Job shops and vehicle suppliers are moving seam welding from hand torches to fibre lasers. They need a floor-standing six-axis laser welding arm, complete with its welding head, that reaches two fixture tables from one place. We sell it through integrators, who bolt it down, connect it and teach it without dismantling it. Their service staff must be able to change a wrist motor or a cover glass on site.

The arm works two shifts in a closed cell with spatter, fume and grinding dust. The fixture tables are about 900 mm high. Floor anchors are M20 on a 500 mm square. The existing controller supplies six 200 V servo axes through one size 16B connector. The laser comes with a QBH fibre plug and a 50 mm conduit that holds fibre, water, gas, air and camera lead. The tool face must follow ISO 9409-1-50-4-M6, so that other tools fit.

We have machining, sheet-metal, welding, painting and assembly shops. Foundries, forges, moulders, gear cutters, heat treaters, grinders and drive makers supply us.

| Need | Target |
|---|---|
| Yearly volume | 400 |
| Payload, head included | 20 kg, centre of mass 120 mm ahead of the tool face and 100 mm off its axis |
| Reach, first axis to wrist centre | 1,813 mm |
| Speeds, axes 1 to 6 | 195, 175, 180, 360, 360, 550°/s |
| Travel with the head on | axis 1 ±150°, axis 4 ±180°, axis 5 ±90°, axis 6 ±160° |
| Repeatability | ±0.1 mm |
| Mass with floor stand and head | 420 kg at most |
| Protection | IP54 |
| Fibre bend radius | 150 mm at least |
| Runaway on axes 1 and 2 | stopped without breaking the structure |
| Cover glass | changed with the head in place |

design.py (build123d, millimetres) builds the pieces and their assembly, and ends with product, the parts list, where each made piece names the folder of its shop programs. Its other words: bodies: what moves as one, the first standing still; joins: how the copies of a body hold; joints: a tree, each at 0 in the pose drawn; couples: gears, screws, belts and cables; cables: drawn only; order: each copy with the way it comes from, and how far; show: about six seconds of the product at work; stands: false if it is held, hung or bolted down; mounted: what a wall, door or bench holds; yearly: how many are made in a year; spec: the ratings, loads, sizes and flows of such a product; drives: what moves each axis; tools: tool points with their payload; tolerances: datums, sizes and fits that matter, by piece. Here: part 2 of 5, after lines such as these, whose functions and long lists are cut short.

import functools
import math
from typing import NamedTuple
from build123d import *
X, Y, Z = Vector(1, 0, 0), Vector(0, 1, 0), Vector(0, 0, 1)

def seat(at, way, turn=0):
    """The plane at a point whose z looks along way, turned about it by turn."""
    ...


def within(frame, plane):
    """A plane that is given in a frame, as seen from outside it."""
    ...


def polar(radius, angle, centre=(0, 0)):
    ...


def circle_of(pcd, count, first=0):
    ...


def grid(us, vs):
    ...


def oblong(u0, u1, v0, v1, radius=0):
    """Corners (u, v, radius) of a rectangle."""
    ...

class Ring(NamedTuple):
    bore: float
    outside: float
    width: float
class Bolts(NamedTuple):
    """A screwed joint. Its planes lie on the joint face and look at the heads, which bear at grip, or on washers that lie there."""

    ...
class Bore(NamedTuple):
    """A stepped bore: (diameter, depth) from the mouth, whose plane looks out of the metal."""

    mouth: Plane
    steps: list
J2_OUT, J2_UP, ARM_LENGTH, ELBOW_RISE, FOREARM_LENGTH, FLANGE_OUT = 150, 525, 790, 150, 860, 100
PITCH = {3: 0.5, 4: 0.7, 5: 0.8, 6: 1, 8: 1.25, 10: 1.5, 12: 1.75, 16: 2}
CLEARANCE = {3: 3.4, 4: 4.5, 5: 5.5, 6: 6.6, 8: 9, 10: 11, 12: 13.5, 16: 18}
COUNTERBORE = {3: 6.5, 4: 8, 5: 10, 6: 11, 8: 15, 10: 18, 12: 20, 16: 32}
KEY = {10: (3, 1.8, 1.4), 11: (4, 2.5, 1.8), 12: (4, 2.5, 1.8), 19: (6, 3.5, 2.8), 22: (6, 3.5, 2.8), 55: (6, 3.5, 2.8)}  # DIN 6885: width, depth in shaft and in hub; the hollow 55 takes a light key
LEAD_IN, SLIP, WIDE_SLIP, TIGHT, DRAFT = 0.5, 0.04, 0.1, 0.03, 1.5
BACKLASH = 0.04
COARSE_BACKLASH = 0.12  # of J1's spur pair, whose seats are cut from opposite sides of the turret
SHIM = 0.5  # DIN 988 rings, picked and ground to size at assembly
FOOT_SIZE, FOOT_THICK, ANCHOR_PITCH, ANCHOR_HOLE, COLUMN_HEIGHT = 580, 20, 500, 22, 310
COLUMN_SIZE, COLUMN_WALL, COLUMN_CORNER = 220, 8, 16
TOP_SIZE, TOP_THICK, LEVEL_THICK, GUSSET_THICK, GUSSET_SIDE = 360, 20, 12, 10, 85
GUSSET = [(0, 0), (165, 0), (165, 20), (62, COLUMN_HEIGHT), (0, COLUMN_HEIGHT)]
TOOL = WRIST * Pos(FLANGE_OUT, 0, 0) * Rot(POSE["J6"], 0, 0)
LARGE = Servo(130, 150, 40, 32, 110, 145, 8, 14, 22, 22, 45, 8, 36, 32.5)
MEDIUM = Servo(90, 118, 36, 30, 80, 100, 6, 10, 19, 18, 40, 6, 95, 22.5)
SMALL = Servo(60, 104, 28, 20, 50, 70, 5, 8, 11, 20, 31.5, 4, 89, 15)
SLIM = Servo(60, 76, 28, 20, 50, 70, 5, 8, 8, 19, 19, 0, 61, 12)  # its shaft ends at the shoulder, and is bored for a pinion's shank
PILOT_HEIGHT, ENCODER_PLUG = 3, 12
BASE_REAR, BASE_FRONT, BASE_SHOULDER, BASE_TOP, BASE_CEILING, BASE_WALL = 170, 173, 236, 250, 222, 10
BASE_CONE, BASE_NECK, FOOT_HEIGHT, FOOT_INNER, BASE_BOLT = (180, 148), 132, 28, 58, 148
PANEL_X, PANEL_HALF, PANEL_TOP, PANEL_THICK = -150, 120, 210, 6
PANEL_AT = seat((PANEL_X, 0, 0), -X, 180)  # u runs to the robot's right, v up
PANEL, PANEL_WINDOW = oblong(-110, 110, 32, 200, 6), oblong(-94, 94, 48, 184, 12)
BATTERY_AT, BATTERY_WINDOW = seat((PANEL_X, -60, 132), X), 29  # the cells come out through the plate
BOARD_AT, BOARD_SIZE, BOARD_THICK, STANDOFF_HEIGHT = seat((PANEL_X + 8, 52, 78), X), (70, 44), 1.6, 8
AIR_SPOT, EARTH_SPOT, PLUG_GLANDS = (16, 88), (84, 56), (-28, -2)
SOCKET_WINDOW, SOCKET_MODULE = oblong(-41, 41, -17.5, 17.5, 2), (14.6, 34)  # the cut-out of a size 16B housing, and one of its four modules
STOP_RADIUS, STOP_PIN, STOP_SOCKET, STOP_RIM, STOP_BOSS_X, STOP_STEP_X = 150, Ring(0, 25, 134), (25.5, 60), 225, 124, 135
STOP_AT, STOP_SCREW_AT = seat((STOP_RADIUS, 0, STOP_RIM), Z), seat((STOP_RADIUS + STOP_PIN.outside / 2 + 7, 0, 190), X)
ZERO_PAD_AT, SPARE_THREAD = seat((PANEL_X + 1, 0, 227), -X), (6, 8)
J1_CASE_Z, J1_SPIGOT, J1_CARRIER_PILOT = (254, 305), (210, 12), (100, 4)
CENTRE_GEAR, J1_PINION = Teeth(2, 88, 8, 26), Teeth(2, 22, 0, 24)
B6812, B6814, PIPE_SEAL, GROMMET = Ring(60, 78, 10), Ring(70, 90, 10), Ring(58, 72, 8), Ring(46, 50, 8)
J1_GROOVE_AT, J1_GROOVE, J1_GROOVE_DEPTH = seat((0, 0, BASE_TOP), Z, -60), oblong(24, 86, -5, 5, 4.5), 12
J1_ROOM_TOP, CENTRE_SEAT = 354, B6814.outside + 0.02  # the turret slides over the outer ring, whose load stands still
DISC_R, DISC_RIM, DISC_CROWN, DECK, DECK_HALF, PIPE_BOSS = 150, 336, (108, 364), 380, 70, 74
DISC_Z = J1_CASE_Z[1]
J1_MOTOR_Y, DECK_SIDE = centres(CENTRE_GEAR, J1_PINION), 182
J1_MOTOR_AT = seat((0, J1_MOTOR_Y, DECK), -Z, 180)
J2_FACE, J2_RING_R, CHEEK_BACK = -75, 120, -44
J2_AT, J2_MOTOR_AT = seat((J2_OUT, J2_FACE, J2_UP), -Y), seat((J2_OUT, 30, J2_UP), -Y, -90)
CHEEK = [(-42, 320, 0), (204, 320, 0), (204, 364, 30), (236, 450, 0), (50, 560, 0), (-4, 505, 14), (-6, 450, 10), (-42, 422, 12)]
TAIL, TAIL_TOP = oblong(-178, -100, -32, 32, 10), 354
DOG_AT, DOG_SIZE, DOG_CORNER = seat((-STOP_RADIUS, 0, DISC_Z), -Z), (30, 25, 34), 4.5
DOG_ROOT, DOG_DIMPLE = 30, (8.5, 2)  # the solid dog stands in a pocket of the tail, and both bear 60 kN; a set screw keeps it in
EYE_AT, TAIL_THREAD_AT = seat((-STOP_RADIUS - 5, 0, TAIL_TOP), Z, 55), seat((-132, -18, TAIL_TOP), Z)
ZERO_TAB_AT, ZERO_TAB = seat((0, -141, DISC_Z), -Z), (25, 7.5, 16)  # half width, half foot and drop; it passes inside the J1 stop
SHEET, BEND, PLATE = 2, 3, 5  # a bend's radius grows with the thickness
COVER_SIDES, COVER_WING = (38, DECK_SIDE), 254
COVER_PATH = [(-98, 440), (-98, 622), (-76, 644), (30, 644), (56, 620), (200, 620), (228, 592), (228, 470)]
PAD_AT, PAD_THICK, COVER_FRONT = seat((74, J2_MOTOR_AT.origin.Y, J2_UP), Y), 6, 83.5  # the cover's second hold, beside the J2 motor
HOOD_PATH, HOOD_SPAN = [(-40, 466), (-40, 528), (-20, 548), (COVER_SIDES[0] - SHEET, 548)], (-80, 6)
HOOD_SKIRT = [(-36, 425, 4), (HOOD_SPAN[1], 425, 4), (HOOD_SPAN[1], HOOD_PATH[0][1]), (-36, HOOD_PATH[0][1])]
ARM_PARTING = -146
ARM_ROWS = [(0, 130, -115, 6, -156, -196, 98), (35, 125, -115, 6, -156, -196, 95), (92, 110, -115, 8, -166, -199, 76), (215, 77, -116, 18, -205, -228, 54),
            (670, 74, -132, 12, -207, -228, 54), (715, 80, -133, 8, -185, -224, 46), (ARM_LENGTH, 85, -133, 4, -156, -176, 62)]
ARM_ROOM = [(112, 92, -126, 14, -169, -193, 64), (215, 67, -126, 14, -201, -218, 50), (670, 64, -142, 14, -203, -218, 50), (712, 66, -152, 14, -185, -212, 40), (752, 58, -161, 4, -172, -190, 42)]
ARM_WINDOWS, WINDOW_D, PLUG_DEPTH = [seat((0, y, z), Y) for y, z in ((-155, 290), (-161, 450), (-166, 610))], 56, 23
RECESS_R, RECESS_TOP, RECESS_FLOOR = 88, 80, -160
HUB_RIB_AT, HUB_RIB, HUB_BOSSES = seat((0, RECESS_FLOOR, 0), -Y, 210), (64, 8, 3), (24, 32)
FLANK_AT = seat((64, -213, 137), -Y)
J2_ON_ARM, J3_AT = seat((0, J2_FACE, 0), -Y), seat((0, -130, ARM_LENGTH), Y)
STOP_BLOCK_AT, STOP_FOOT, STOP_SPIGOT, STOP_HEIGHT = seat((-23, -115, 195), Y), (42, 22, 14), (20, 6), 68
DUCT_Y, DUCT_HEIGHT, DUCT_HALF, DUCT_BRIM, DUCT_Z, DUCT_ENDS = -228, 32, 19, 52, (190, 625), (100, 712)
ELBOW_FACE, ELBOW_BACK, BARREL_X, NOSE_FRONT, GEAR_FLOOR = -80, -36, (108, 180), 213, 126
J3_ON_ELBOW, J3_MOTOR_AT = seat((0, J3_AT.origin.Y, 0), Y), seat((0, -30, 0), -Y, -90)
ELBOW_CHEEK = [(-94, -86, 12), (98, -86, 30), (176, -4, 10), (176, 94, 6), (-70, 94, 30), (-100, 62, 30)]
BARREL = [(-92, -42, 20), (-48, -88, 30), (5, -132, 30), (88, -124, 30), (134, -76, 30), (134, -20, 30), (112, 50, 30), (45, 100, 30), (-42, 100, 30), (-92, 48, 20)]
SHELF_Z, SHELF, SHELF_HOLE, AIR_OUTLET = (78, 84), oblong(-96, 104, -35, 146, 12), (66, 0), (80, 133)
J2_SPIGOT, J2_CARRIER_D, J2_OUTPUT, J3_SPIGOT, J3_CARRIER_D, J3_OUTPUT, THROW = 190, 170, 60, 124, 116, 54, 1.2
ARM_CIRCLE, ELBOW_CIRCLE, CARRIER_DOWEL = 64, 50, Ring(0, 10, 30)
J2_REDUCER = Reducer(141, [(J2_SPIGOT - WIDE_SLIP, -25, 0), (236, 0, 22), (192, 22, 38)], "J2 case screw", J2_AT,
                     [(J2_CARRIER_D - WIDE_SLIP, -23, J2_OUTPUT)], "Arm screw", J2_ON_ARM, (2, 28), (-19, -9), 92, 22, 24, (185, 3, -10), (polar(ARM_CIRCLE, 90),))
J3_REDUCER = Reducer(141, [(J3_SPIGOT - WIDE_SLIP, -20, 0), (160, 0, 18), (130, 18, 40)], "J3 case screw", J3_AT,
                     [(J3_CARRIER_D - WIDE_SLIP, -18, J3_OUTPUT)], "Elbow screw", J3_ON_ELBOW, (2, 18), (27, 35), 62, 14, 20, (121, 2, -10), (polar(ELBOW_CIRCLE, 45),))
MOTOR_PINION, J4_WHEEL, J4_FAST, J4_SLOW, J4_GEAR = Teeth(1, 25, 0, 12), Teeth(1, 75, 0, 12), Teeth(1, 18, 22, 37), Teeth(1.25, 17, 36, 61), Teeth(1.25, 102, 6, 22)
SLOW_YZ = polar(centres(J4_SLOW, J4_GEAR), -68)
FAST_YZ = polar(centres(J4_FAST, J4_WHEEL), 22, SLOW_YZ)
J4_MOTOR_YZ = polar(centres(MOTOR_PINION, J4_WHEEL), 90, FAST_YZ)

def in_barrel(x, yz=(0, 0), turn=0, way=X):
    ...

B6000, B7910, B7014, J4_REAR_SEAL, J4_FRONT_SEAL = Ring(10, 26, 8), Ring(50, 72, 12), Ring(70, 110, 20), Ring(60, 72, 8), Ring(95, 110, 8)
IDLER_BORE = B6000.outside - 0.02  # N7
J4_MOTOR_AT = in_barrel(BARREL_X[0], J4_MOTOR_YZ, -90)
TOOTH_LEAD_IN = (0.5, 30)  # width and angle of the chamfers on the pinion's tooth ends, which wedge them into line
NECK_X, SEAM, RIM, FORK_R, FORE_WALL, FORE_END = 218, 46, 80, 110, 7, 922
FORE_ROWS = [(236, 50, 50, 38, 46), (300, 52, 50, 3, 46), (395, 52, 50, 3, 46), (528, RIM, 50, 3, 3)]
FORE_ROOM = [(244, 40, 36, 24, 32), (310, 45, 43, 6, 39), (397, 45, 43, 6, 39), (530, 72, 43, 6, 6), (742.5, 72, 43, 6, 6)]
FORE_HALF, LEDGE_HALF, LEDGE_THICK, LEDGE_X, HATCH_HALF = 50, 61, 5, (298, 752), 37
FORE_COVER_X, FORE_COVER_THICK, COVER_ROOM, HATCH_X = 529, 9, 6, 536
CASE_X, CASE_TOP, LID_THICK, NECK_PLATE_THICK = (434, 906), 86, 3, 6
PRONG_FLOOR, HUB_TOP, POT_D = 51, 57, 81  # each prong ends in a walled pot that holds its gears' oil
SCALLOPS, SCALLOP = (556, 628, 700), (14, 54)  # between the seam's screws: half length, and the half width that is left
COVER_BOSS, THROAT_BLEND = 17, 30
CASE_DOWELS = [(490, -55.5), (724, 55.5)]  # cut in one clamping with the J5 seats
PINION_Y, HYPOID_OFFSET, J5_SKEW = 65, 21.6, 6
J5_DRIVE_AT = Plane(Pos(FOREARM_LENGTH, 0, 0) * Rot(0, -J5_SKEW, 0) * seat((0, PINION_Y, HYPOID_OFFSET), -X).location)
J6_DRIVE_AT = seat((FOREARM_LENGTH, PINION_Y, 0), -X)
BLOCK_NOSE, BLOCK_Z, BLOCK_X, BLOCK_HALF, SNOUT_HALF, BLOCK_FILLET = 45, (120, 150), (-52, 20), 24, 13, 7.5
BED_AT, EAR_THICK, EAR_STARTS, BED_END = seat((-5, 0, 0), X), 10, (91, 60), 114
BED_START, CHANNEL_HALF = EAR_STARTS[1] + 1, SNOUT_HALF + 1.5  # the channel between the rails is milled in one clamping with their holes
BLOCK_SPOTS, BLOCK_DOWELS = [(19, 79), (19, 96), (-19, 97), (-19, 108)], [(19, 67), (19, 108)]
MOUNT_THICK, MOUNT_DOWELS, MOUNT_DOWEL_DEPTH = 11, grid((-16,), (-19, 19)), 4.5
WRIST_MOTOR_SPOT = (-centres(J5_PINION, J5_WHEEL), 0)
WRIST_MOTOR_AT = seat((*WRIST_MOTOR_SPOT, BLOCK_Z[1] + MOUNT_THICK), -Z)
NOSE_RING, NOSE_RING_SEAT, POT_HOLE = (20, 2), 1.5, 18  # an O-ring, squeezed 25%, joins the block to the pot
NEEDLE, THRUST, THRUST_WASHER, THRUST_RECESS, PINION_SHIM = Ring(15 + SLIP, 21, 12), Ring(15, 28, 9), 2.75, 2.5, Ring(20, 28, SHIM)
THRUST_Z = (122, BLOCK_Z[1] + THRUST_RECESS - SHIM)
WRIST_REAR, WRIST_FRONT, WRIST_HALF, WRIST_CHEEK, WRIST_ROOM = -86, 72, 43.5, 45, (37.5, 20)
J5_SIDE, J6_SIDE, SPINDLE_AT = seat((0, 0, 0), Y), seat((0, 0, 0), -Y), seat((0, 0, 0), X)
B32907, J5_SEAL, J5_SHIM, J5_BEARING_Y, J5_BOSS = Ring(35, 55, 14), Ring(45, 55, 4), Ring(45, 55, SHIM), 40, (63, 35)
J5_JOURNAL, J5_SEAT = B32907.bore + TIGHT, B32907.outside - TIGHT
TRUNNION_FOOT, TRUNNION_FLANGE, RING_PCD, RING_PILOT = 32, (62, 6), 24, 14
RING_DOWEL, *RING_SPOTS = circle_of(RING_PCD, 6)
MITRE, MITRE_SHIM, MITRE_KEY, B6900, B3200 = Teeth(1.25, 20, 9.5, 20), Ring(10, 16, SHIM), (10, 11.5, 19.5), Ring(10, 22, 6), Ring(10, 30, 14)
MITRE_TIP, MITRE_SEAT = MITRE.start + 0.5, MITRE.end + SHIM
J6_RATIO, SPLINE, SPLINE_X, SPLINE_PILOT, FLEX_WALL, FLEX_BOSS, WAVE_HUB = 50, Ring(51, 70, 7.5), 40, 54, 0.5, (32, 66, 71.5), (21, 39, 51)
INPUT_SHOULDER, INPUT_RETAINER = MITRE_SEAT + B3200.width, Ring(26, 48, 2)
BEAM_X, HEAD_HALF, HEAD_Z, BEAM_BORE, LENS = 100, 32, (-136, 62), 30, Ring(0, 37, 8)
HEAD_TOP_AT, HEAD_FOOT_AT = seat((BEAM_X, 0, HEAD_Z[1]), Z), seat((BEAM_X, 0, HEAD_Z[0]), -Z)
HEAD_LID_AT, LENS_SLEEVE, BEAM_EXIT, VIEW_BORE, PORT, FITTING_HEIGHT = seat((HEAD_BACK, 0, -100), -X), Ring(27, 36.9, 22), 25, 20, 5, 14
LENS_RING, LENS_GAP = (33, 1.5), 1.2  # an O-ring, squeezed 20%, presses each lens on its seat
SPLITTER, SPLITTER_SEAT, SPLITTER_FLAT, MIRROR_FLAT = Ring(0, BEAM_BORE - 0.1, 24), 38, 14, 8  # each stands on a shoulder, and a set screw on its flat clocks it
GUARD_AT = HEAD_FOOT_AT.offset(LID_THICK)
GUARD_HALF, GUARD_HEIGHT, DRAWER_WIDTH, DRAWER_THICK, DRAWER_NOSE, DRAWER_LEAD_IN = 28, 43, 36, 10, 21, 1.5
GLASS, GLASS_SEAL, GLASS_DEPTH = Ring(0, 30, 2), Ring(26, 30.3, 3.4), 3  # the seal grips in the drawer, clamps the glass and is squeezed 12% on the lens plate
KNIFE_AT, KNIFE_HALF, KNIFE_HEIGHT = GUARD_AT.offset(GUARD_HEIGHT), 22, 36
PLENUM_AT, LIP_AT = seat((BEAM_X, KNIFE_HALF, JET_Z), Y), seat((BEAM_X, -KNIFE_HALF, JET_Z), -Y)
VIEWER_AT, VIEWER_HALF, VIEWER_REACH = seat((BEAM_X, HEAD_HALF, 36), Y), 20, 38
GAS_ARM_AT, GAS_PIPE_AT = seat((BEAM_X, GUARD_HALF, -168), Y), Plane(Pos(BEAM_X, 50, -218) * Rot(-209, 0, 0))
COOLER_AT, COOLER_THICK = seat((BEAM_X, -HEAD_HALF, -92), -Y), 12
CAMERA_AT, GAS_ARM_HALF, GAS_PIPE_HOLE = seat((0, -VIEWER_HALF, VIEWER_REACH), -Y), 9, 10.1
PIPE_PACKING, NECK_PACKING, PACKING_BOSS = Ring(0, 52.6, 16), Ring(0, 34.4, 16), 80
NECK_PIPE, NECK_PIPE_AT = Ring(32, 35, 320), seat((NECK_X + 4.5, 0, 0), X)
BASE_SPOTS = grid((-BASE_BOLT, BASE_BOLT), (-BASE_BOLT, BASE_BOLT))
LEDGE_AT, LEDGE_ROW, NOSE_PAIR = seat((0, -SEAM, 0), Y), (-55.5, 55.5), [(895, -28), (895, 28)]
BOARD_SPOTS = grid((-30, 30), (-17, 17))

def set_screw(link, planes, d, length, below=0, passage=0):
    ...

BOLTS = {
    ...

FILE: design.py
    "Head lid screw": Bolts(TOOL, [HEAD_LID_AT], grid((-23, 23), (-15, 15)), 4, 10, 3, kind="ISO7380"),
    "Collimator screw": Bolts(TOOL, [HEAD_TOP_AT], circle_of(53, 4), 4, 16, 8),
    "Guard screw": Bolts(TOOL, [HEAD_FOOT_AT], grid((-23, 23), (-23, 23)), 4, 25, 17, 30),
    "Knife screw": Bolts(TOOL, [KNIFE_AT], grid((-16, 16), (16,)), 4, 16, 8, 28),
    "Knife lip screw": Bolts(TOOL, [LIP_AT], grid((0,), (-12, 12)), 3, 8, LID_THICK),
    "Plenum screw": Bolts(TOOL, [PLENUM_AT], grid((-17, 17), (-7, 7)), 3, 8, LID_THICK),
    "Cooler screw": Bolts(TOOL, [COOLER_AT], grid((-20, 20), (-20, 20)), 4, 12, 6, 6),
    "Viewer screw": Bolts(TOOL, [VIEWER_AT], grid((-15, 15), (15,)), 4, 25, 18, 42),
    "Gas arm screw": Bolts(TOOL, [GAS_ARM_AT], [(0, -5), (0, 5)], 4, 16, 8),
    "Gas pipe screw": Bolts(TOOL, [seat(GAS_PIPE_AT.origin - X * GAS_ARM_HALF, -X)], [(0, 0)], 4, 6, 2),
    "Drawer screw": Bolts(TOOL, [seat((BEAM_X, -GUARD_HALF, GUARD_AT.origin.Z - 16), -Y)], [(0, 0)], 4, 12, 6),
    "Splitter screw": set_screw(TOOL, [within(HEAD_TOP_AT, seat((HEAD_HALF, 0, SPLITTER.width / 2 - SPLITTER_SEAT), X))], 4, 16, HEAD_HALF - SPLITTER_FLAT - 16),
    "Mirror screw": set_screw(TOOL, [within(VIEWER_AT, seat((VIEWER_HALF, 0, VIEWER_REACH + 8), X))], 4, VIEWER_HALF - MIRROR_FLAT),
}

# ---- Bores and seats
BASE_BORES = [Bore(seat((0, 0, BASE_TOP), Z), [(J1_CARRIER_PILOT[0], J1_CARRIER_PILOT[1] + 0.5), (64, BASE_TOP - BASE_CEILING)])]
TURRET_BORES = [
    Bore(seat((0, 0, DISC_Z), -Z), [(J1_SPIGOT[0], J1_SPIGOT[1] + 0.5), (190, J1_ROOM_TOP - DISC_Z)]),
    Bore(seat((0, 0, J1_ROOM_TOP), -Z), [(CENTRE_SEAT, B6814.width + 0.3), (84, B6814.width + 1), (PIPE_SEAL.outside, 22), (64, DECK - J1_ROOM_TOP), (50, DECK - J1_ROOM_TOP + PIPE_PACKING.width)]),
    Bore(J1_MOTOR_AT.reverse(), [(LARGE.pilot, 4), (56, 59)]),
    Bore(J2_AT, [(J2_SPIGOT, 26)]),
    Bore(J2_MOTOR_AT.offset(22), [(LARGE.pilot, 22)]),
]
ARM_BORES = [Bore(J2_ON_ARM.offset(40).reverse(), [(J2_CARRIER_D, J2_OUTPUT - 40)]), Bore(J3_AT, [(J3_SPIGOT, 22)]), Bore(STOP_BLOCK_AT, [(STOP_SPIGOT[0], STOP_SPIGOT[1] + 0.5)])]
ELBOW_BORES = [
    Bore(seat((0, ELBOW_FACE, 0), -Y), [(J3_CARRIER_D, 4)]),
    Bore(J3_MOTOR_AT.reverse(), [(MEDIUM.pilot, 4), (70, 46)]),
    Bore(in_barrel(BARREL_X[0], way=-X), [(B7910.outside, B7910.width), (66, 16)]),
    Bore(J4_MOTOR_AT.reverse(), [(SMALL.pilot, 4), (32, 18)]),
    Bore(in_barrel(GEAR_FLOOR + 6), [(J4_REAR_SEAL.outside, J4_REAR_SEAL.width)]),
    *[Bore(in_barrel(GEAR_FLOOR, yz), [(IDLER_BORE, B6000.width), (21, B6000.width + 1)]) for yz in (SLOW_YZ, FAST_YZ)],
]
NOSE_BORES = [
    Bore(in_barrel(NOSE_FRONT), [(B7014.outside, 30), (100, 33)]),
    *[Bore(in_barrel(BARREL_X[1], yz, way=-X), [(IDLER_BORE, B6000.width + 0.2), (21, B6000.width + 1)]) for yz in (SLOW_YZ, FAST_YZ)],
]
NOSE_DOWELS, DOWEL = [(-76, -34), (120, -20)], Ring(0, 6, 16)
DOWEL_SLOT = 1  # a dowel beside another dowel or a pilot enters a slot that points at it, this much longer than wide
NECK_BORE = Bore(seat((NECK_X, 0, 0), -X), [(60, 4.5), (NECK_PIPE.outside + 0.2, 28)])
PRONG_BORE = Bore(seat((FOREARM_LENGTH, J5_BOSS[1], 0), -Y), [(J5_SEAT, J5_BEARING_Y + B32907.width + SHIM - J5_BOSS[1]), (48, HUB_TOP - J5_BOSS[1])])
CASE_BORE = Bore(seat((FOREARM_LENGTH, SEAM, 0), -Y), [TRUNNION_FLANGE, (43, HUB_TOP - SEAM)])
WRIST_BORES = [
    Bore(SPINDLE_AT.offset(WRIST_FRONT), [(d, WRIST_FRONT - x) for d, x in ((SPLINE.outside, SPLINE_X - 3.5), (50, INPUT_SHOULDER), (B3200.outside, MITRE_SEAT), (27.5, 14))]),
    Bore(J6_SIDE.offset(WRIST_CHEEK), [(J5_SEAT, WRIST_CHEEK - J5_BEARING_Y + B32907.width + SHIM), (48, WRIST_CHEEK - WRIST_ROOM[1] + 1)]),
    Bore(J5_SIDE.offset(WRIST_CHEEK), [(J5_BOSS[0] + 3, WRIST_CHEEK - J5_BOSS[1] + 1), (J5_SEAL.bore, WRIST_CHEEK - TRUNNION_FOOT)]),
]
HEAD_BORES = [
    Bore(HEAD_TOP_AT, [(LENS.outside, 4 + LENS_GAP + LENS.width), (BEAM_BORE, SPLITTER_SEAT), (LENS_SLEEVE.bore, 100)]),
    Bore(HEAD_FOOT_AT, [(LENS.outside, LENS_SLEEVE.width + LENS_GAP + LENS.width), (LENS_SLEEVE.bore, 100)]),
    Bore(VIEWER_AT, [(20, HEAD_HALF)]),
    Bore(HEAD_LID_AT, [(24, HEAD_HALF)]),
]
DRAWER_BORE = Bore(seat((0, 0, 0.1), -Z), [(GLASS.outside + 0.1, GLASS_DEPTH + GLASS.width - 0.1), (BEAM_EXIT, DRAWER_THICK)])
MOUNT_BORES = [Bore(WRIST_MOTOR_AT.reverse(), [(SLIM.pilot, PILOT_HEIGHT + 0.5), (18, MOUNT_THICK)]), Bore(seat((0, 0, BLOCK_Z[1]), -Z), [(THRUST.outside, THRUST_RECESS)])]
SPUR_FLOOR, SPUR_ROOM = THRUST_Z[0] + THRUST_RECESS, [(36, (0, 0)), (27, WRIST_MOTOR_SPOT)]
BLOCK_BORE = Bore(seat((0, 0, SPUR_FLOOR), Z), [(THRUST.outside, THRUST_RECESS), (NEEDLE.outside - TIGHT, SPUR_FLOOR - BLOCK_NOSE)])


# ======== Features that many pieces share; each works on the part being built


def outline(corners):
    """A sketch through corners (u, v) or (u, v, radius)."""
    points = [c[:2] for c in corners]
    clockwise = sum(a[0] * b[1] - a[1] * b[0] for a, b in zip(points, points[1:] + points[:1])) < 0
    with BuildSketch() as sketch:
        Polygon(*(points[::-1] if clockwise else points), align=None)
        for u, v, *radius in corners:
            if any(radius):
                fillet(sketch.vertices().sort_by_distance((u, v, 0))[0], radius[0])
    return sketch.sketch


def disc(d, at=(0, 0)):
    return Pos(*at) * Face(Wire.make_circle(d / 2))


def pad(plane, sketch, height, edge=0, draft=DRAFT, mode=Mode.ADD):
    """A drafted boss or pocket that stands on the plane, its far edge rounded."""
    with BuildPart(mode=Mode.PRIVATE) as boss:
        extrude(sketch, height, taper=draft)
        if edge:
            fillet(boss.edges().group_by(Axis.Z)[-1], edge)
    add(plane * boss.part, mode=mode)


def spun(corners, plane=Plane.XY, mode=Mode.ADD):
    """A revolve of corners (r, z) about the plane's z."""
    revolve(plane * (Plane.XZ * outline(corners)), Axis(plane.origin, plane.z_dir), mode=mode)


def contour(steps, inside=False):
    """The (r, z) line along steps (d, from, to), with a lead-in on every edge that stands out."""
    line, way = [], 1 if inside else -1
    for k, (d, start, end) in enumerate(steps):
        broken = [not 0 <= n < len(steps) or way * (steps[n][0] - d) > 4 * LEAD_IN for n in (k - 1, k + 1)]
        line += [(d / 2 + way * LEAD_IN, start), (d / 2, start + LEAD_IN)] if broken[0] else [(d / 2, start)]
        line += [(d / 2, end - LEAD_IN), (d / 2 + way * LEAD_IN, end)] if broken[1] else [(d / 2, end)]
    return line


def turned(outside, bore=(), plane=Plane.XY):
    """A stepped round; a bore that starts above its foot is blind."""
    foot, top = outside[0][1], outside[-1][2]
    inner = contour(bore, True) if bore else [(0, foot), (0, top)]
    if bore and bore[0][1] > foot:
        inner = [(0, foot), (0, bore[0][1]), (bore[0][0] / 2, bore[0][1])] + inner[2:]
    spun(contour(outside) + inner[::-1], plane)


def rods(steps, plane=Plane.XY, spots=((0, 0),), mode=Mode.ADD):
    """Plain cylinders (d, from, to) at each spot of the plane."""
    for d, start, end in steps:
        add([plane * Pos(*spot, start) * Solid.make_cylinder(d / 2, end - start) for spot in spots], mode=mode)


def holes(steps, plane=Plane.XY, spots=((0, 0),)):
    rods(steps, plane, spots, Mode.SUBTRACT)


def bored(*bores):
    for bore in bores:
        holes([(d, -depth, 0) for d, depth in bore.steps], bore.mouth)
        r = bore.steps[0][0] / 2
        spun([(0, 0), (r + LEAD_IN, 0), (r, -LEAD_IN), (0, -LEAD_IN)], bore.mouth, Mode.SUBTRACT)


def faces_of(name, at=Plane.XY):
    """A screwed joint's faces, as seen from a piece whose origin lies at that plane of the link."""
    return [Plane(at.location.inverse() * plane.location) for plane in BOLTS[name].planes]


def thread_depth(bolts):
    """A headless plug's passage is tapped right through, if it is short."""
    return max(math.ceil(bolts.length - bolts.grip - bolts.washer.width + 1.5 * PITCH[bolts.d]), bolts.passage * (bolts.kind == "ISO4026" and bolts.passage < 3 * bolts.d))


def counterbore(bolts):
    return max(COUNTERBORE[bolts.d], bolts.washer.outside + 1)


def cleared(*names, at=Plane.XY):
    """Clearance holes and counterbores of screwed joints."""
    for name in names:
        b = BOLTS[name]
        for plane in faces_of(name, at):
            holes([(CLEARANCE[b.d], 0, b.grip)] * bool(b.grip) + [(counterbore(b), b.grip, b.grip + b.sunk)] * bool(b.sunk), plane, b.spots)


def tapped(*names, at=Plane.XY):
    for name in names:
        b = BOLTS[name]
        for plane in faces_of(name, at):
            holes([(b.d, -thread_depth(b), 0)] + [(round(b.d - PITCH[b.d], 1), -b.passage, 0)] * (b.passage > thread_depth(b)), plane, b.spots)


def carrier_dowel_holes(reducer, at=Plane.XY):
    depth = CARRIER_DOWEL.width / 2
    for spot in reducer.dowels:
        holes([(CARRIER_DOWEL.outside, -depth, depth + 0.5)], faces_of(reducer.carrier_screws, at)[0], [spot])


def carrier_dowel_slots(reducer):
    for spot in reducer.dowels:
        dowel_slot(*faces_of(reducer.carrier_screws), spot, (0, 0), CARRIER_DOWEL.width / 2 + 0.5, CARRIER_DOWEL)


def spare_thread(plane):
    holes([(SPARE_THREAD[0], -SPARE_THREAD[1], 0)], plane)


def slab(plane, corners, start, end, mode=Mode.ADD):
    extrude(plane.offset(start) * outline(corners), end - start, mode=mode)


def fold(plane, a, b, angle, thick=SHEET):
    """A bend on the sheet's edge a to b, leading off to its left. Gives the next leg's plane: x along the edge from a, y away from the bend."""
    start, edge = plane.from_local_coords(a), plane.from_local_coords(b) - plane.from_local_coords(a)
    root = Plane(origin=start, x_dir=edge, z_dir=plane.z_dir)
    radius = BEND * thick / SHEET
    height = thick + radius if angle > 0 else -radius
    section = root * (Plane.XZ * outline(oblong(0, edge.length, 0, thick)))
    revolve(section, Axis(start + plane.z_dir * height, edge * angle), abs(angle))
    return Plane(root.location * Pos(0, 0, height) * Rot(angle, 0, 0) * Pos(0, 0, -height))


def leg(plane, corners, thick=SHEET):
    slab(plane, corners, 0, thick)


def strip(plane, path, spans):
    """Sheet folded along a path, on its right. Each leg spans (from, to) along the plane's z."""
    runs = [Vector(*b) - Vector(*a) for a, b in zip(path, path[1:])]
    turns = [0, *(math.copysign(a.get_angle(b), b.cross(a).Z) for a, b in zip(runs, runs[1:])), 0]
    backs = [(BEND + SHEET * (turn > 0)) * math.tan(math.radians(abs(turn) / 2)) for turn in turns]
    here = Plane(plane.location * Plane(origin=path[0], x_dir=Z, z_dir=Z.cross(runs[0])).offset(-SHEET).location)
    for k, (run, span) in enumerate(zip(runs, spans)):
        length = run.length - backs[k] - backs[k + 1]
        leg(here, oblong(*span, 0, length))
        if k + 1 < len(runs):
            near, far = max(span[0], spans[k + 1][0]), min(span[1], spans[k + 1][1])
            here = Plane(fold(here, (near, length), (far, length), -turns[k + 1]).location * Pos(-near, 0, 0))


def tip_d(teeth):
    return teeth.module * (teeth.count + 2 + 2 * teeth.shift)


def backlash(module):
    return COARSE_BACKLASH if module >= CENTRE_GEAR.module else BACKLASH


def tooth_gap(module, count, shift=0):
    """(radius, half angle) at three points up a gap's flank: a 20 degree involute with half of the pair's backlash."""
    pitch_r = module * count / 2
    base_r = pitch_r * math.cos(math.radians(20))
    involute = lambda r: math.tan(math.acos(base_r / r)) - math.acos(base_r / r)
    half = (math.pi * module - 4 * shift * module * math.tan(math.radians(20)) + backlash(module)) / 4 / pitch_r - involute(pitch_r)
    middle = pitch_r + shift * module
    return [(r, math.degrees(half + involute(r))) for r in (max(base_r, middle - 1.25 * module), middle, middle + 1.25 * module)]


def gap_face(teeth):
    """The gap between two spur teeth, on +x."""
    flank, root_r = tooth_gap(teeth.module, teeth.count, teeth.shift), teeth.module * (teeth.count / 2 + teeth.shift - 1.25)
    left, right = ([polar(r, way * angle) for r, angle in flank] for way in (1, -1))
    floor = [polar(root_r, way * flank[0][1]) for way in (1, -1)] if root_r < flank[0][0] - 0.01 else []
    with BuildSketch(mode=Mode.PRIVATE) as gap:
        with BuildLine():
            ThreePointArc(*left)
            ThreePointArc(*right)
            Line(left[2], right[2])
            Polyline(left[0], *floor, right[0])
        make_face()
    return gap.sketch.face()


def gap_faces(teeth, z):
    gap = Pos(0, 0, z) * gap_face(teeth)
    return [gap.rotate(Axis.Z, (k + 0.5) * 360 / teeth.count) for k in range(teeth.count)]


def toothed(teeth):
    """Cuts spur teeth; one stands on +x."""
    extrude(gap_faces(teeth, teeth.start), teeth.end - teeth.start, dir=Z, mode=Mode.SUBTRACT)


def pointed(teeth):
    """Chamfers the flanks at the teeth's far end."""
    width, angle = TOOTH_LEAD_IN
    length = width / math.tan(math.radians(angle))
    for gap in gap_faces(teeth, teeth.end - length):
        extrude(gap, length, dir=Z, taper=-angle, mode=Mode.SUBTRACT)


def keyway(d, start, end):
    """A hub's keyway, on +x."""
    width, _, depth = KEY[d]
    slab(Plane.XY, oblong(0, d / 2 + depth, -width / 2, width / 2), start, end, Mode.SUBTRACT)


def key(d, start, end, mode=Mode.ADD):
    """A round-ended key on a shaft's +x side, or its seat."""
    width, depth, proud = KEY[d]
    with BuildSketch(Plane.YZ.offset(d / 2 - depth)) as shape:
        with Locations((0, (start + end) / 2)):
            SlotOverall(end - start, width, rotation=90)
    extrude(shape.sketch, round(depth + proud), mode=mode)


# ======== Castings: the skin, the room inside it, then the machined features


@functools.cache
def base_skin():
    with BuildPart() as skin:
        spun([(0, 0), (BASE_CONE[0], 0), (BASE_CONE[1], BASE_SHOULDER, 8), (BASE_NECK + 1, BASE_SHOULDER, 4), (BASE_NECK, BASE_TOP), (0, BASE_TOP)])
        pad(Plane.XY, outline(oblong(PANEL_X, BASE_FRONT, -BASE_REAR, BASE_FRONT)), BASE_TOP, mode=Mode.INTERSECT)
        pad(Plane.XY, outline(oblong(PANEL_X - 6, -20, -PANEL_HALF - 3, PANEL_HALF + 3, 14)), PANEL_TOP, 6)  # connector box
        slab(PANEL_AT, oblong(-200, 200, 0, BASE_TOP), 0, 20, Mode.SUBTRACT)
        for xs, ys in grid(((-BASE_REAR, -FOOT_INNER), (FOOT_INNER, BASE_FRONT)), ((-BASE_REAR, -FOOT_INNER), (FOOT_INNER, BASE_FRONT))):
            pad(Plane.XY, outline(oblong(*xs, *ys, 14)), FOOT_HEIGHT, 4)
        pad(Plane.XY, outline(oblong(112, BASE_FRONT - 0.5, -40, 40, 18)), STOP_RIM, draft=1.1)  # boss of the J1 stop
        slab(Plane.XZ, [(STOP_STEP_X + 0.5, STOP_RIM, 1), (200, STOP_RIM), (200, BASE_TOP), (STOP_STEP_X - 0.5, BASE_TOP)], -80, 80, Mode.SUBTRACT)  # room for its pin to bend
        pad(Plane.XY.offset(200), outline(oblong(PANEL_X + 1, -120, -16, 16, 5)), BASE_TOP - 204, 3)  # pad of the J1 zero mark
    return skin.part


@functools.cache
def base_room():
    with BuildPart() as room:
        ceiling = BASE_CEILING + 4
        spun([(0, -30), (BASE_CONE[0] - BASE_WALL - 8, -30), (BASE_CONE[0] - BASE_WALL - 7, -3), (BASE_CONE[1] - BASE_WALL, ceiling, 12), (90, ceiling), (86, BASE_CEILING), (0, BASE_CEILING)])
        slab(PANEL_AT, oblong(-200, 200, -40, BASE_TOP), -16, 40, Mode.SUBTRACT)
        slab(PANEL_AT, PANEL_WINDOW, -60, 30)
        slab(Plane.XZ, [(STOP_BOSS_X, BASE_TOP), (STOP_BOSS_X + 3, 150, 20), (160, 110), (160, BASE_TOP)], -100, 100, Mode.SUBTRACT)  # metal round the stop's socket
    return room.part


def base_casting():
    with BuildPart() as casting:
        add(base_skin())
        add(base_room(), mode=Mode.SUBTRACT)
    return casting.part


def make_base():
    with BuildPart() as base:
        add(base_casting())
        bored(*BASE_BORES)
        holes([(STOP_SOCKET[0], -STOP_SOCKET[1], 0)], STOP_AT)
        slab(J1_GROOVE_AT, J1_GROOVE, -J1_GROOVE_DEPTH, 0, Mode.SUBTRACT)
        cleared("Base bolt", "J1 carrier screw")
        tapped("Pipe screw", "J1 stop screw", "J1 inlet plug", "Panel screw")
        spare_thread(ZERO_PAD_AT)
    return base.part

@functools.cache
def turret_casting():
    with BuildPart() as casting:
        floor = Plane.XY.offset(DISC_Z)
        spun([(0, DISC_Z), (DISC_R, DISC_Z), (DISC_R - 1, DISC_RIM, 10), (*DISC_CROWN, 20), (0, DISC_CROWN[1])])
        pad(floor, outline(oblong(-DECK_HALF, DECK_HALF, 43, DECK_SIDE + 3, 14)), DECK - DISC_Z)  # J1 motor deck
        slab(Plane.XZ, oblong(-80, 80, DISC_Z, DECK), -DECK_SIDE - 10, -DECK_SIDE, Mode.SUBTRACT)
        pad(floor, disc(112), PIPE_BOSS)
        pad(floor, disc(PACKING_BOSS), DECK - DISC_Z + PIPE_PACKING.width, 4)
        pad(floor, outline(TAIL), TAIL_TOP - DISC_Z)
        pad(floor, outline(oblong(60, 202, -74, 96, 14)), DISC_RIM - DISC_Z - 3, 5)  # apron under the J2 housing
        for x in (-62, 62):
            pad(seat((x, -100, 322), -Y), outline(oblong(-20, 20, -17, 18, 4)), DISC_R + 4 - 100)  # pads for the transport irons
        slab(Plane.XZ, CHEEK, -CHEEK_BACK, -J2_FACE - 3)
        pad(seat((0, J2_FACE + 2, 0), Y), outline([(-22, -368, 6), (178, -368, 6), (200, -440, 6), (14, -470, 6), (14, -438, 6), (-22, -410, 6)]), 9, 3, mode=Mode.SUBTRACT)
        pad(seat((12, -60, 482), -Y), disc(26), 15)  # boss of a spare thread
        depth = J2_FACE - J2_MOTOR_AT.origin.Y
        spun([(0, 0), (J2_RING_R, 0), (J2_RING_R - 1, -33, 8), (104, -35, 6), (90, depth), (0, depth)], J2_AT)
        for x, back in ((62, [(20, 320)]), (182, [(92, 320), (90, 340, 10), (20, 440)])):
            slab(Plane.YZ, [(-50, 320), *back, (20, 470), (-50, 490)], x, x + 16)  # buttresses
        spun([(0, 1), (88, 1), (88, -28), (74, depth + 22, 8), (0, depth + 22)], J2_AT, Mode.SUBTRACT)  # grease room
    return casting.part


def dog_outline(play=0):
    u, v = ((size - play) / 2 for size in DOG_SIZE[:2])
    return oblong(-u, u, -v, v, DOG_CORNER)


def make_turret():
    with BuildPart() as turret:
        add(turret_casting())
        bored(*TURRET_BORES)
        slab(DOG_AT, dog_outline(), -DOG_ROOT, 0, Mode.SUBTRACT)
        cleared("Turret screw", "J2 inlet plug")
        tapped("Dog screw", "Zero tab screw", "J1 motor screw", "J2 case screw", "J2 motor screw", "Turret cover screw", "Cover pad screw", "Turret plug", "J1 grease plug", "J2 inlet plug")
        holes([(10, -20, 0)], EYE_AT)
        spare_thread(TAIL_THREAD_AT)
    return turret.part


def stop_foot(margin=0):
    u, v = (half + margin for half in STOP_FOOT[:2])
    return oblong(-u, u, -v, v, 8)


def arm_half(half, inner, corner, crease, outer, flat):
    """One side of the lower arm's section, drafted both ways from the parting."""
    lean = lambda y: half - abs(y - ARM_PARTING) * math.tan(math.radians(DRAFT))
    return [(lean(inner), inner, corner), (half, ARM_PARTING, 0), (lean(crease), crease, 12), (flat, outer, 8)]


def arm_section(z, side):
    return Plane.XY.offset(z) * outline(side + [(-x, y, r) for x, y, r in side[::-1]])


@functools.cache
def lower_arm_skin():
    with BuildPart() as skin:
        loft([arm_section(z, arm_half(*row)) for z, *row in ARM_ROWS], ruled=True)
        for (z, *row), way in ((ARM_ROWS[0], Y), (ARM_ROWS[-1], -Y)):
            side = arm_half(*row)
            revolve(Plane.XY.offset(z) * outline([(0, side[0][1]), *side, (0, side[-1][1])]), Axis((0, 0, z), way), 180)
        pad(J3_AT.offset(-8), disc(162), 8)
        pad(STOP_BLOCK_AT.offset(-8), outline(stop_foot(2)), 8)
        for x in (-42, 42):
            pad(seat((x, DUCT_Y + 10, 209), -Y), disc(19), 10)  # seats of the harness duct
        pad(FLANK_AT.offset(-14), disc(16), 14)
        with BuildSketch(seat((0, RECESS_FLOOR, 0), -Y)) as recess:
            Circle(RECESS_R)
            with Locations((0, RECESS_TOP)):
                Rectangle(200, 50, align=(Align.CENTER, Align.MIN), mode=Mode.SUBTRACT)
            fillet(recess.vertices(), 30)
        extrude(amount=3, mode=Mode.SUBTRACT)
        extrude(Pos(0, -3, 0) * recess.sketch, 42, taper=-3, mode=Mode.SUBTRACT)
    return skin.part


@functools.cache
def lower_arm_room():
    with BuildPart() as room:
        loft([arm_section(z, [(half, inner, corner), (half, crease, 10), (flat, outer, 8)]) for z, half, inner, corner, crease, outer, flat in ARM_ROOM], ruled=True)
        pad(seat(STOP_BLOCK_AT.origin, -Y), outline(oblong(-70, 46, -26, 26, 10)), 34, 6, mode=Mode.SUBTRACT)
        for window in ARM_WINDOWS:
            pad(window, disc(WINDOW_D - 4), 75)
    return room.part


def lower_arm_casting():
    with BuildPart() as casting:
        add(lower_arm_skin())
        add(lower_arm_room(), mode=Mode.SUBTRACT)
    return casting.part


def hub_rib():
    """The bosses of the two plugs in the J2 recess, and the rib between them."""
    length, width, _ = HUB_RIB
    with BuildSketch() as rib:
        Rectangle(length, width, align=(Align.MIN, Align.CENTER))
        for x, d in zip((0, length), HUB_BOSSES):
            with Locations((x, 0)):
                Circle(d / 2)
        fillet(rib.vertices().filter_by_position(Axis.X, 0, length), 4)
    return rib.sketch


def make_lower_arm():
    with BuildPart() as arm:
        add(lower_arm_casting())
        extrude(HUB_RIB_AT * hub_rib(), HUB_RIB[2])
        bored(*ARM_BORES)
        for window in ARM_WINDOWS:
            holes([(WINDOW_D, PLUG_DEPTH - 2, 50)], window)
        cleared("Arm screw", "J3 grease plug")
        carrier_dowel_slots(J2_REDUCER)
        tapped("J2 grease plug", "Hub plug", "Flank screw", "J3 grease plug", "J2 stop screw", "Duct screw", "J3 case screw")
    return arm.part


def gear_room():
    """The outline of the J4 gear room"""
    with BuildSketch() as room:
        for at, teeth, gap in (((0, 0), J4_GEAR, 4), (SLOW_YZ, J4_WHEEL, 4), (FAST_YZ, J4_WHEEL, 4), (J4_MOTOR_YZ, MOTOR_PINION, 7.5)):
            with Locations(at):
                Circle(tip_d(teeth) / 2 + gap)
        fillet([v for v in room.vertices() if sum(v in e.vertices() for e in room.edges()) == 2 and len({round(e.arc_center.X) for e in room.edges() if v in e.vertices()}) == 2], 6)
    return room.sketch


@functools.cache
def elbow_casting():
    with BuildPart() as casting:
        length = BARREL_X[1] - BARREL_X[0]
        pad(in_barrel(BARREL_X[1], way=-X), outline([(y, -z, r) for y, z, r in BARREL]), length - 3, 14)
        pad(in_barrel(BARREL_X[0] + 12, way=-X), disc(92), 12)
        pad(in_barrel(BARREL_X[0] + 20, J4_MOTOR_YZ, way=-X), outline(oblong(-40, 40, -40, 40, 10)), 20)
        pad(seat((0, ELBOW_BACK, 0), -Y), outline(ELBOW_CHEEK), ELBOW_BACK - ELBOW_FACE - 3, 4)
        pad(seat((0, ELBOW_FACE + 8, 0), -Y), disc(164), 8)
        pad(BOLTS["Oil plug"].planes[0].offset(-8), disc(30), 8)
        pad(J3_MOTOR_AT.reverse().offset(-10), disc(124), 10)
        pad(seat((0, ELBOW_BACK + 1, 0), -Y), outline([(70, -66, 8), (92, -66, 14), (156, 2, 8), (100, 2, 8), (100, 28, 8), (70, 28, 8)]), 26, 5, mode=Mode.SUBTRACT)
        slab(Plane.XY, oblong(-78, 36, -50, -8, 8), SHELF_Z[0] - 16, SHELF_Z[0])  # ledge for the shelf
        loft([Plane.YZ.offset(x) * outline(oblong(-56 - half, -56 + half, 82, top)) for x, half, top in ((48, 7, 85), (116, 8.8, 222), (125, 9, 223))], ruled=True)  # gusset
        extrude(in_barrel(GEAR_FLOOR) * gear_room(), length, mode=Mode.SUBTRACT)
        rods([(84, 0, 6)], in_barrel(GEAR_FLOOR))
    return casting.part


def make_elbow_housing():
    with BuildPart() as housing:
        add(elbow_casting())
        bored(*ELBOW_BORES)
        cleared("Elbow screw")
        carrier_dowel_slots(J3_REDUCER)
        tapped("J3 motor screw", "J3 inlet plug", "J4 motor screw", "Nose screw", "Oil plug", "Shelf screw", "Tray screw", "Rest screw")
        holes([(DOWEL.outside, -10, 0)], in_barrel(BARREL_X[1]), NOSE_DOWELS)
    return housing.part


@functools.cache
def nose_casting():
    with BuildPart() as casting:
        loft([in_barrel(x) * outline([(y * size, z * size, r) for y, z, r in BARREL]) for x, size in ((BARREL_X[1], 1), (194, 0.99), (NOSE_FRONT, 0.8))], ruled=True)
    return casting.part


def make_elbow_nose():
    with BuildPart() as nose:
        add(nose_casting())
        bored(*NOSE_BORES)
        cleared("Nose screw")
        tapped("Retainer screw", "Stay screw", "J4 grease plug")
        dowel_hole_and_slot(in_barrel(BARREL_X[1]), *NOSE_DOWELS, 8)
    return nose.part


def fore_half(y, half=FORE_HALF):
    """The forearm's half width, drafted from its seam."""
    return half - (y + SEAM) * math.tan(math.radians(1.1))


def fore_section(x, crown, half, low, high, foot=-SEAM):
    top = fore_half(crown, half)
    return Plane.YZ.offset(x) * outline([(foot, -half, low), (crown, -top, high), (crown, top, high), (foot, half, low)])


def round_nosed(start, end, half, rear=8):
    """Corners of a prong seen along J5."""
    return [(start, -half, rear), (end, -half, half - 1), (end, half, half - 1), (start, half, rear)]


def hatch(start, at):
    """Corners of the opening over a wrist drive; it ends at the pot's wall, square to the shaft."""
    wall = at.offset(BLOCK_NOSE)
    end = lambda v: wall.origin.X + (v + wall.origin.Z) * wall.z_dir.Z / wall.z_dir.X
    return [(start, -HATCH_HALF, 11), (end(-HATCH_HALF), -HATCH_HALF, 6.5), (end(HATCH_HALF), HATCH_HALF, 6.5), (start, HATCH_HALF, 11)]


def drive_rooms(start, at):
    """A prong's dry hatch, with the rails that carry the pinion block, and its oil pot"""
    slab(J5_SIDE, hatch(start, at), PRONG_FLOOR, CASE_TOP, Mode.SUBTRACT)
    holes([(POT_D, HUB_TOP, CASE_TOP)], J5_SIDE, [(FOREARM_LENGTH, 0)])
    holes([(POT_HOLE, 25, BLOCK_NOSE)], at)
    for way in (1, -1):
        inner = [J5_SIDE.to_local_coords(at.from_local_coords((0, way * CHANNEL_HALF, z))) for z in (BED_START, BED_END)]
        slab(J5_SIDE, [(p.X, p.Y) for p in inner] + [(p.X, way * 44) for p in inner[::-1]], SEAM + 2, PINION_Y + BED_AT.origin.X)


def scalloped(seam, height):
    half, waist = SCALLOP
    for x, way in grid(SCALLOPS, (1, -1)):
        pad(seam, outline(oblong(x - half, x + half, way * waist, way * (LEDGE_HALF + 9), 6)), height, draft=-DRAFT, mode=Mode.SUBTRACT)


def dowel_holes(plane, spots, start=-DOWEL.width / 2, end=DOWEL.width / 2 + 0.5):
    holes([(DOWEL.outside, start, end)], plane, spots)


def dowel_slot(plane, spot, toward, depth, pin=DOWEL):
    with BuildSketch(plane) as slot:
        with Locations(spot):
            SlotOverall(pin.outside + DOWEL_SLOT, pin.outside, rotation=math.degrees(math.atan2(toward[1] - spot[1], toward[0] - spot[0])))
    extrude(slot.sketch, depth, mode=Mode.SUBTRACT)


def dowel_hole_and_slot(plane, slot_at, hole_at, depth):
    dowel_holes(plane, [hole_at], 0, depth)
    dowel_slot(plane, slot_at, hole_at, depth)


@functools.cache
def forearm_skin():
    with BuildPart() as skin:
        loft([fore_section(*row) for row in FORE_ROWS + [(FORE_END - FORE_HALF, *FORE_ROWS[-1][1:])]], ruled=True)
        end = Plane.YZ.offset(FORE_END - FORE_HALF)
        revolve(end * outline([(-SEAM, 0), (RIM, 0), (RIM, fore_half(RIM), 3), (-SEAM, FORE_HALF, 3)]), Axis(end.origin, Y), 180)
        spun([(0, 0), (51, 0), (51, 22, 3), (0, 22)], seat((NECK_X, 0, 0), X))
        pad(LEDGE_AT, outline(oblong(*LEDGE_X, -LEDGE_HALF, LEDGE_HALF, 10)), LEDGE_THICK)
        scalloped(LEDGE_AT, LEDGE_THICK)
        spun([(0, -SEAM - 1), (FORK_R, -SEAM - 1), (FORK_R, SEAM, THROAT_BLEND), (0, SEAM)], seat((FOREARM_LENGTH, 0, 0), Y), Mode.SUBTRACT)
        pad(CASE_BORE.mouth, disc(J5_BOSS[0]), SEAM - J5_BOSS[1])  # the J5 bearing's boss reaches into the wrist
    return skin.part


@functools.cache
def forearm_casting():
    with BuildPart() as casting:
        add(forearm_skin())
        loft([fore_section(*row, foot=FORE_WALL - SEAM) for row in FORE_ROOM], ruled=True, mode=Mode.SUBTRACT)
        for span in ((316, 416), (446, 742)):
            slab(LEDGE_AT, oblong(*span, -HATCH_HALF, HATCH_HALF, 11), -1, 12, Mode.SUBTRACT)
        drive_rooms(HATCH_X, J5_DRIVE_AT)
    return casting.part


def make_forearm():
    with BuildPart() as forearm:
        add(forearm_casting())
        bored(NECK_BORE, PRONG_BORE)
        cleared("Neck plate screw", "Gear case screw")
        tapped("Neck screw", "Forearm cover screw", "J5 block screw", "J5 oil plug")
        dowel_hole_and_slot(LEDGE_AT, *CASE_DOWELS, LEDGE_THICK)
        dowel_holes(*faces_of("J5 block screw"), BLOCK_DOWELS)
    return forearm.part


@functools.cache
def gear_case_casting():
    with BuildPart() as casting:
        plan = lambda rear, half, prong: [(rear, -half, 10), (LEDGE_X[1], -half, 30), (LEDGE_X[1] + 40, -prong, 30), (FOREARM_LENGTH + prong, -prong, prong - 1),
                                          (FOREARM_LENGTH + prong, prong, prong - 1), (LEDGE_X[1] + 40, prong, 30), (LEDGE_X[1], half, 30), (rear, half, 10)]
        levels = ((SEAM, CASE_X[0], LEDGE_HALF, 50), (62, CASE_X[0] + 8, LEDGE_HALF - 0.5, 49.5), (CASE_TOP, CASE_X[0] + 28, 50, 49))
        loft([J5_SIDE.offset(y) * outline(plan(*sizes)) for y, *sizes in levels], ruled=True)
        scalloped(J5_SIDE.offset(SEAM), CASE_TOP - SEAM)
        drive_rooms(476, J6_DRIVE_AT)
        slab(J5_SIDE, oblong(454, 742, -HATCH_HALF, HATCH_HALF, 11), SEAM, 66, Mode.SUBTRACT)
    return casting.part


def make_gear_case():
    with BuildPart() as case:
        add(gear_case_casting())
        bored(CASE_BORE)
        cleared("Trunnion screw")
        tapped("Gear case screw", at=Plane(Rot(180, 0, 0)))
        tapped("Lid screw", "J6 block screw", "J6 oil plug")
        dowel_holes(*faces_of("Gear case screw", Plane(Rot(180, 0, 0))), CASE_DOWELS, LEDGE_THICK - DOWEL.width)
        dowel_holes(*faces_of("J6 block screw"), BLOCK_DOWELS)
    return case.part


def cover_bay():
    """The cover's pocket over the hatch, which goes round a boss at each screw"""
    with BuildSketch(mode=Mode.PRIVATE) as bay:
        add(outline(hatch(HATCH_X + 4, J5_DRIVE_AT.offset(2))))
        with Locations(*BOLTS["Forearm cover screw"].spots):
            Circle(COVER_BOSS / 2, mode=Mode.SUBTRACT)
    return bay.sketch


@functools.cache
def forearm_cover_casting():
    with BuildPart() as casting:
        pad(Plane.XY, outline(round_nosed(FORE_COVER_X, FORE_END - 3, 47)), FORE_COVER_THICK, 5, 8)
        for room in (cover_bay(), disc(POT_D, (FOREARM_LENGTH, 0))):
            pad(Plane.XY, room, COVER_ROOM, 3, 3, Mode.SUBTRACT)
    return casting.part


def make_forearm_cover():
    with BuildPart() as cover:
        add(forearm_cover_casting())
        cleared("Forearm cover screw", at=J5_SIDE.offset(RIM))
    return cover.part


def wrist_room():
    with BuildPart() as room:
        radius, half = WRIST_ROOM
        spun([(0, -74), (radius, -74, 28), (radius, 16, 4), (0, 16)], SPINDLE_AT)
        for way in (1, -1):
            slab(Plane.XY, [(-62, 40 * way), (-34, half * way, 10), (20, half * way), (20, 40 * way)], -40, 40, Mode.SUBTRACT)
    return room.part


@functools.cache
def wrist_casting():
    with BuildPart() as casting:
        for way in (Z, -Z):
            pad(seat((0, 0, 0), way), outline([(WRIST_REAR, -WRIST_HALF, 36), (120, -WRIST_HALF, 36), (120, WRIST_HALF, 36), (WRIST_REAR, WRIST_HALF, 36)]), WRIST_HALF + 1, 30)
        slab(Plane.YZ, oblong(-60, 60, -60, 60), WRIST_FRONT - 10, 130, Mode.SUBTRACT)
        facets = lambda size, flat: [(way * y, way * z, r) for way in (1, -1) for y, z, r in ((flat, -size - 2, 4), (size, -flat, 4), (size + 0.6, 0, 0), (size, flat, 4), (flat, size + 2, 4))]
        loft([Plane.YZ.offset(x) * outline(facets(size, flat)) for x, size, flat in ((-34, 36, 14), (-8, 44, 27), (WRIST_FRONT, 44, 27))], ruled=True)
        rods([(J5_BOSS[0], 30, WRIST_CHEEK)], J6_SIDE)
        add(wrist_room(), mode=Mode.SUBTRACT)
    return casting.part


def make_wrist_body():
    with BuildPart() as wrist:
        add(wrist_casting())
        bored(*WRIST_BORES)
        tapped("J5 ring screw", "Input retainer screw", "Cartridge screw", "Wrist oil plug")
        dowel_holes(*faces_of("J5 ring screw"), [RING_DOWEL])
    return wrist.part


# ======== Sheet and plate


def make_pedestal_foot():
    with BuildPart() as foot:
        slab(Plane.XY, oblong(-FOOT_SIZE / 2, FOOT_SIZE / 2, -FOOT_SIZE / 2, FOOT_SIZE / 2, 30), 0, FOOT_THICK)
        with GridLocations(ANCHOR_PITCH, ANCHOR_PITCH, 2, 2):
            Hole(ANCHOR_HOLE / 2)
        Hole(80)
    return foot.part


def make_pedestal_column():
    with BuildPart() as column:
        with BuildSketch():
            RectangleRounded(COLUMN_SIZE, COLUMN_SIZE, COLUMN_CORNER)
            offset(amount=-COLUMN_WALL, mode=Mode.SUBTRACT)
        extrude(amount=COLUMN_HEIGHT)
    return column.part


def make_pedestal_gusset():
    with BuildPart() as gusset:
        slab(Plane.XY, GUSSET, 0, GUSSET_THICK)
    return gusset.part


def top_plate(thick, hole):
    with BuildPart() as plate:
        with BuildSketch() as plan:
            Rectangle(TOP_SIZE, TOP_SIZE)
            chamfer(plan.vertices(), 10)
        extrude(amount=thick)
        holes([(hole, 0, thick)], spots=BASE_SPOTS)
    return plate.part


def make_pedestal_top():
    return top_plate(TOP_THICK, 16)


def make_levelling_plate():
    return top_plate(LEVEL_THICK, CLEARANCE[16])


def make_connector_plate():
    with BuildPart() as plate:
        slab(Plane.XY, PANEL, 0, PANEL_THICK)
        cleared("Panel screw", at=PANEL_AT)
        tapped("Socket screw", "Battery box screw", "Battery cap screw", "Earth screw", "Spare earth screw", at=PANEL_AT)
        slab(faces_of("Battery box screw", PANEL_AT)[0], square(BATTERY_WINDOW, 6), -PANEL_THICK, 0, Mode.SUBTRACT)
        slab(faces_of("Socket screw", PANEL_AT)[0], SOCKET_WINDOW, -PANEL_THICK, 0, Mode.SUBTRACT)
        holes([(3, -STANDOFF_HEIGHT - PANEL_THICK, 0)], faces_of("Board screw", PANEL_AT)[0], BOARD_SPOTS)
        holes([(12, 0, PANEL_THICK)], spots=[AIR_SPOT])
    return plate.part


def make_turret_cover():
    with BuildPart() as cover:
        narrow, wide = (-COVER_SIDES[1], -COVER_SIDES[0]), (-COVER_WING + 16, -COVER_SIDES[0])
        strip(Plane.XZ, COVER_PATH, [narrow] * 4 + [wide] + [(-COVER_WING + 40, -COVER_SIDES[0])] * 2)
    return cover.part


def cover_side(foot):
    with BuildPart() as side:
        slab(Plane.XY, [COVER_PATH[0], *[(*p, SHEET + BEND) for p in COVER_PATH[1:4]], *foot], 0, SHEET)
    return side.part


def make_cover_inner_side():
    with BuildPart() as side:
        add(cover_side([COVER_PATH[4], (COVER_FRONT, COVER_PATH[4][1]), (COVER_FRONT, COVER_PATH[0][1], 5)]))
        holes([(CLEARANCE[6], 0, SHEET)], spots=[(-12, 634)])
        cleared("Cover pad screw", at=Plane.XZ.offset(-COVER_SIDES[0]))
    return side.part


def make_cover_pad():
    with BuildPart() as spacer:
        slab(Plane.XY, oblong(-11, COVER_FRONT - PAD_AT.origin.X, -27, 27, 4), 0, PAD_THICK)
        cleared("Cover pad screw", at=PAD_AT)
    return spacer.part


def make_cover_outer_side():
    with BuildPart() as side:
        add(cover_side([COVER_PATH[4], (56, 335, 5), (-56, 335, 5)]))
        cleared("Turret cover screw", at=Plane.XZ.offset(-DECK_SIDE - SHEET))
    return side.part


def make_cable_hood():
    with BuildPart() as hood:
        strip(Plane.YZ, HOOD_PATH, [HOOD_SPAN] * 3)
        leg(Plane.XZ.offset(-HOOD_PATH[0][0] - SHEET), HOOD_SKIRT)
    return hood.part


def make_hood_side():
    with BuildPart() as side:
        foot, *bends, top = HOOD_PATH
        slab(Plane.XY, [foot, *[(*p, SHEET + BEND) for p in bends], top, (top[0], 496), (foot[0] + 12, foot[1])], 0, SHEET)
    return side.part


def make_j1_zero_tab():
    with BuildPart() as tab:
        half, foot, drop = ZERO_TAB
        leg(Plane.XY, [(-half, -foot), (half, -foot), (half, foot, 5), (-half, foot, 5)])
        leg(fold(Plane.XY, (half, -foot), (-half, -foot), 90), [(0, 0), (2 * half, 0), (2 * half, drop, 2), (0, drop, 2)])
        cleared("Zero tab screw", at=ZERO_TAB_AT)
    return tab.part


def make_cable_flap():
    with BuildPart() as flap:
        slab(Plane.XY, [(-110, 403, 4), (-38, 403, 4), (-38, 490, 4), (-80, 490, 4), (-80, 465), (-95, 465, 4)], 0, 3)
    return flap.part
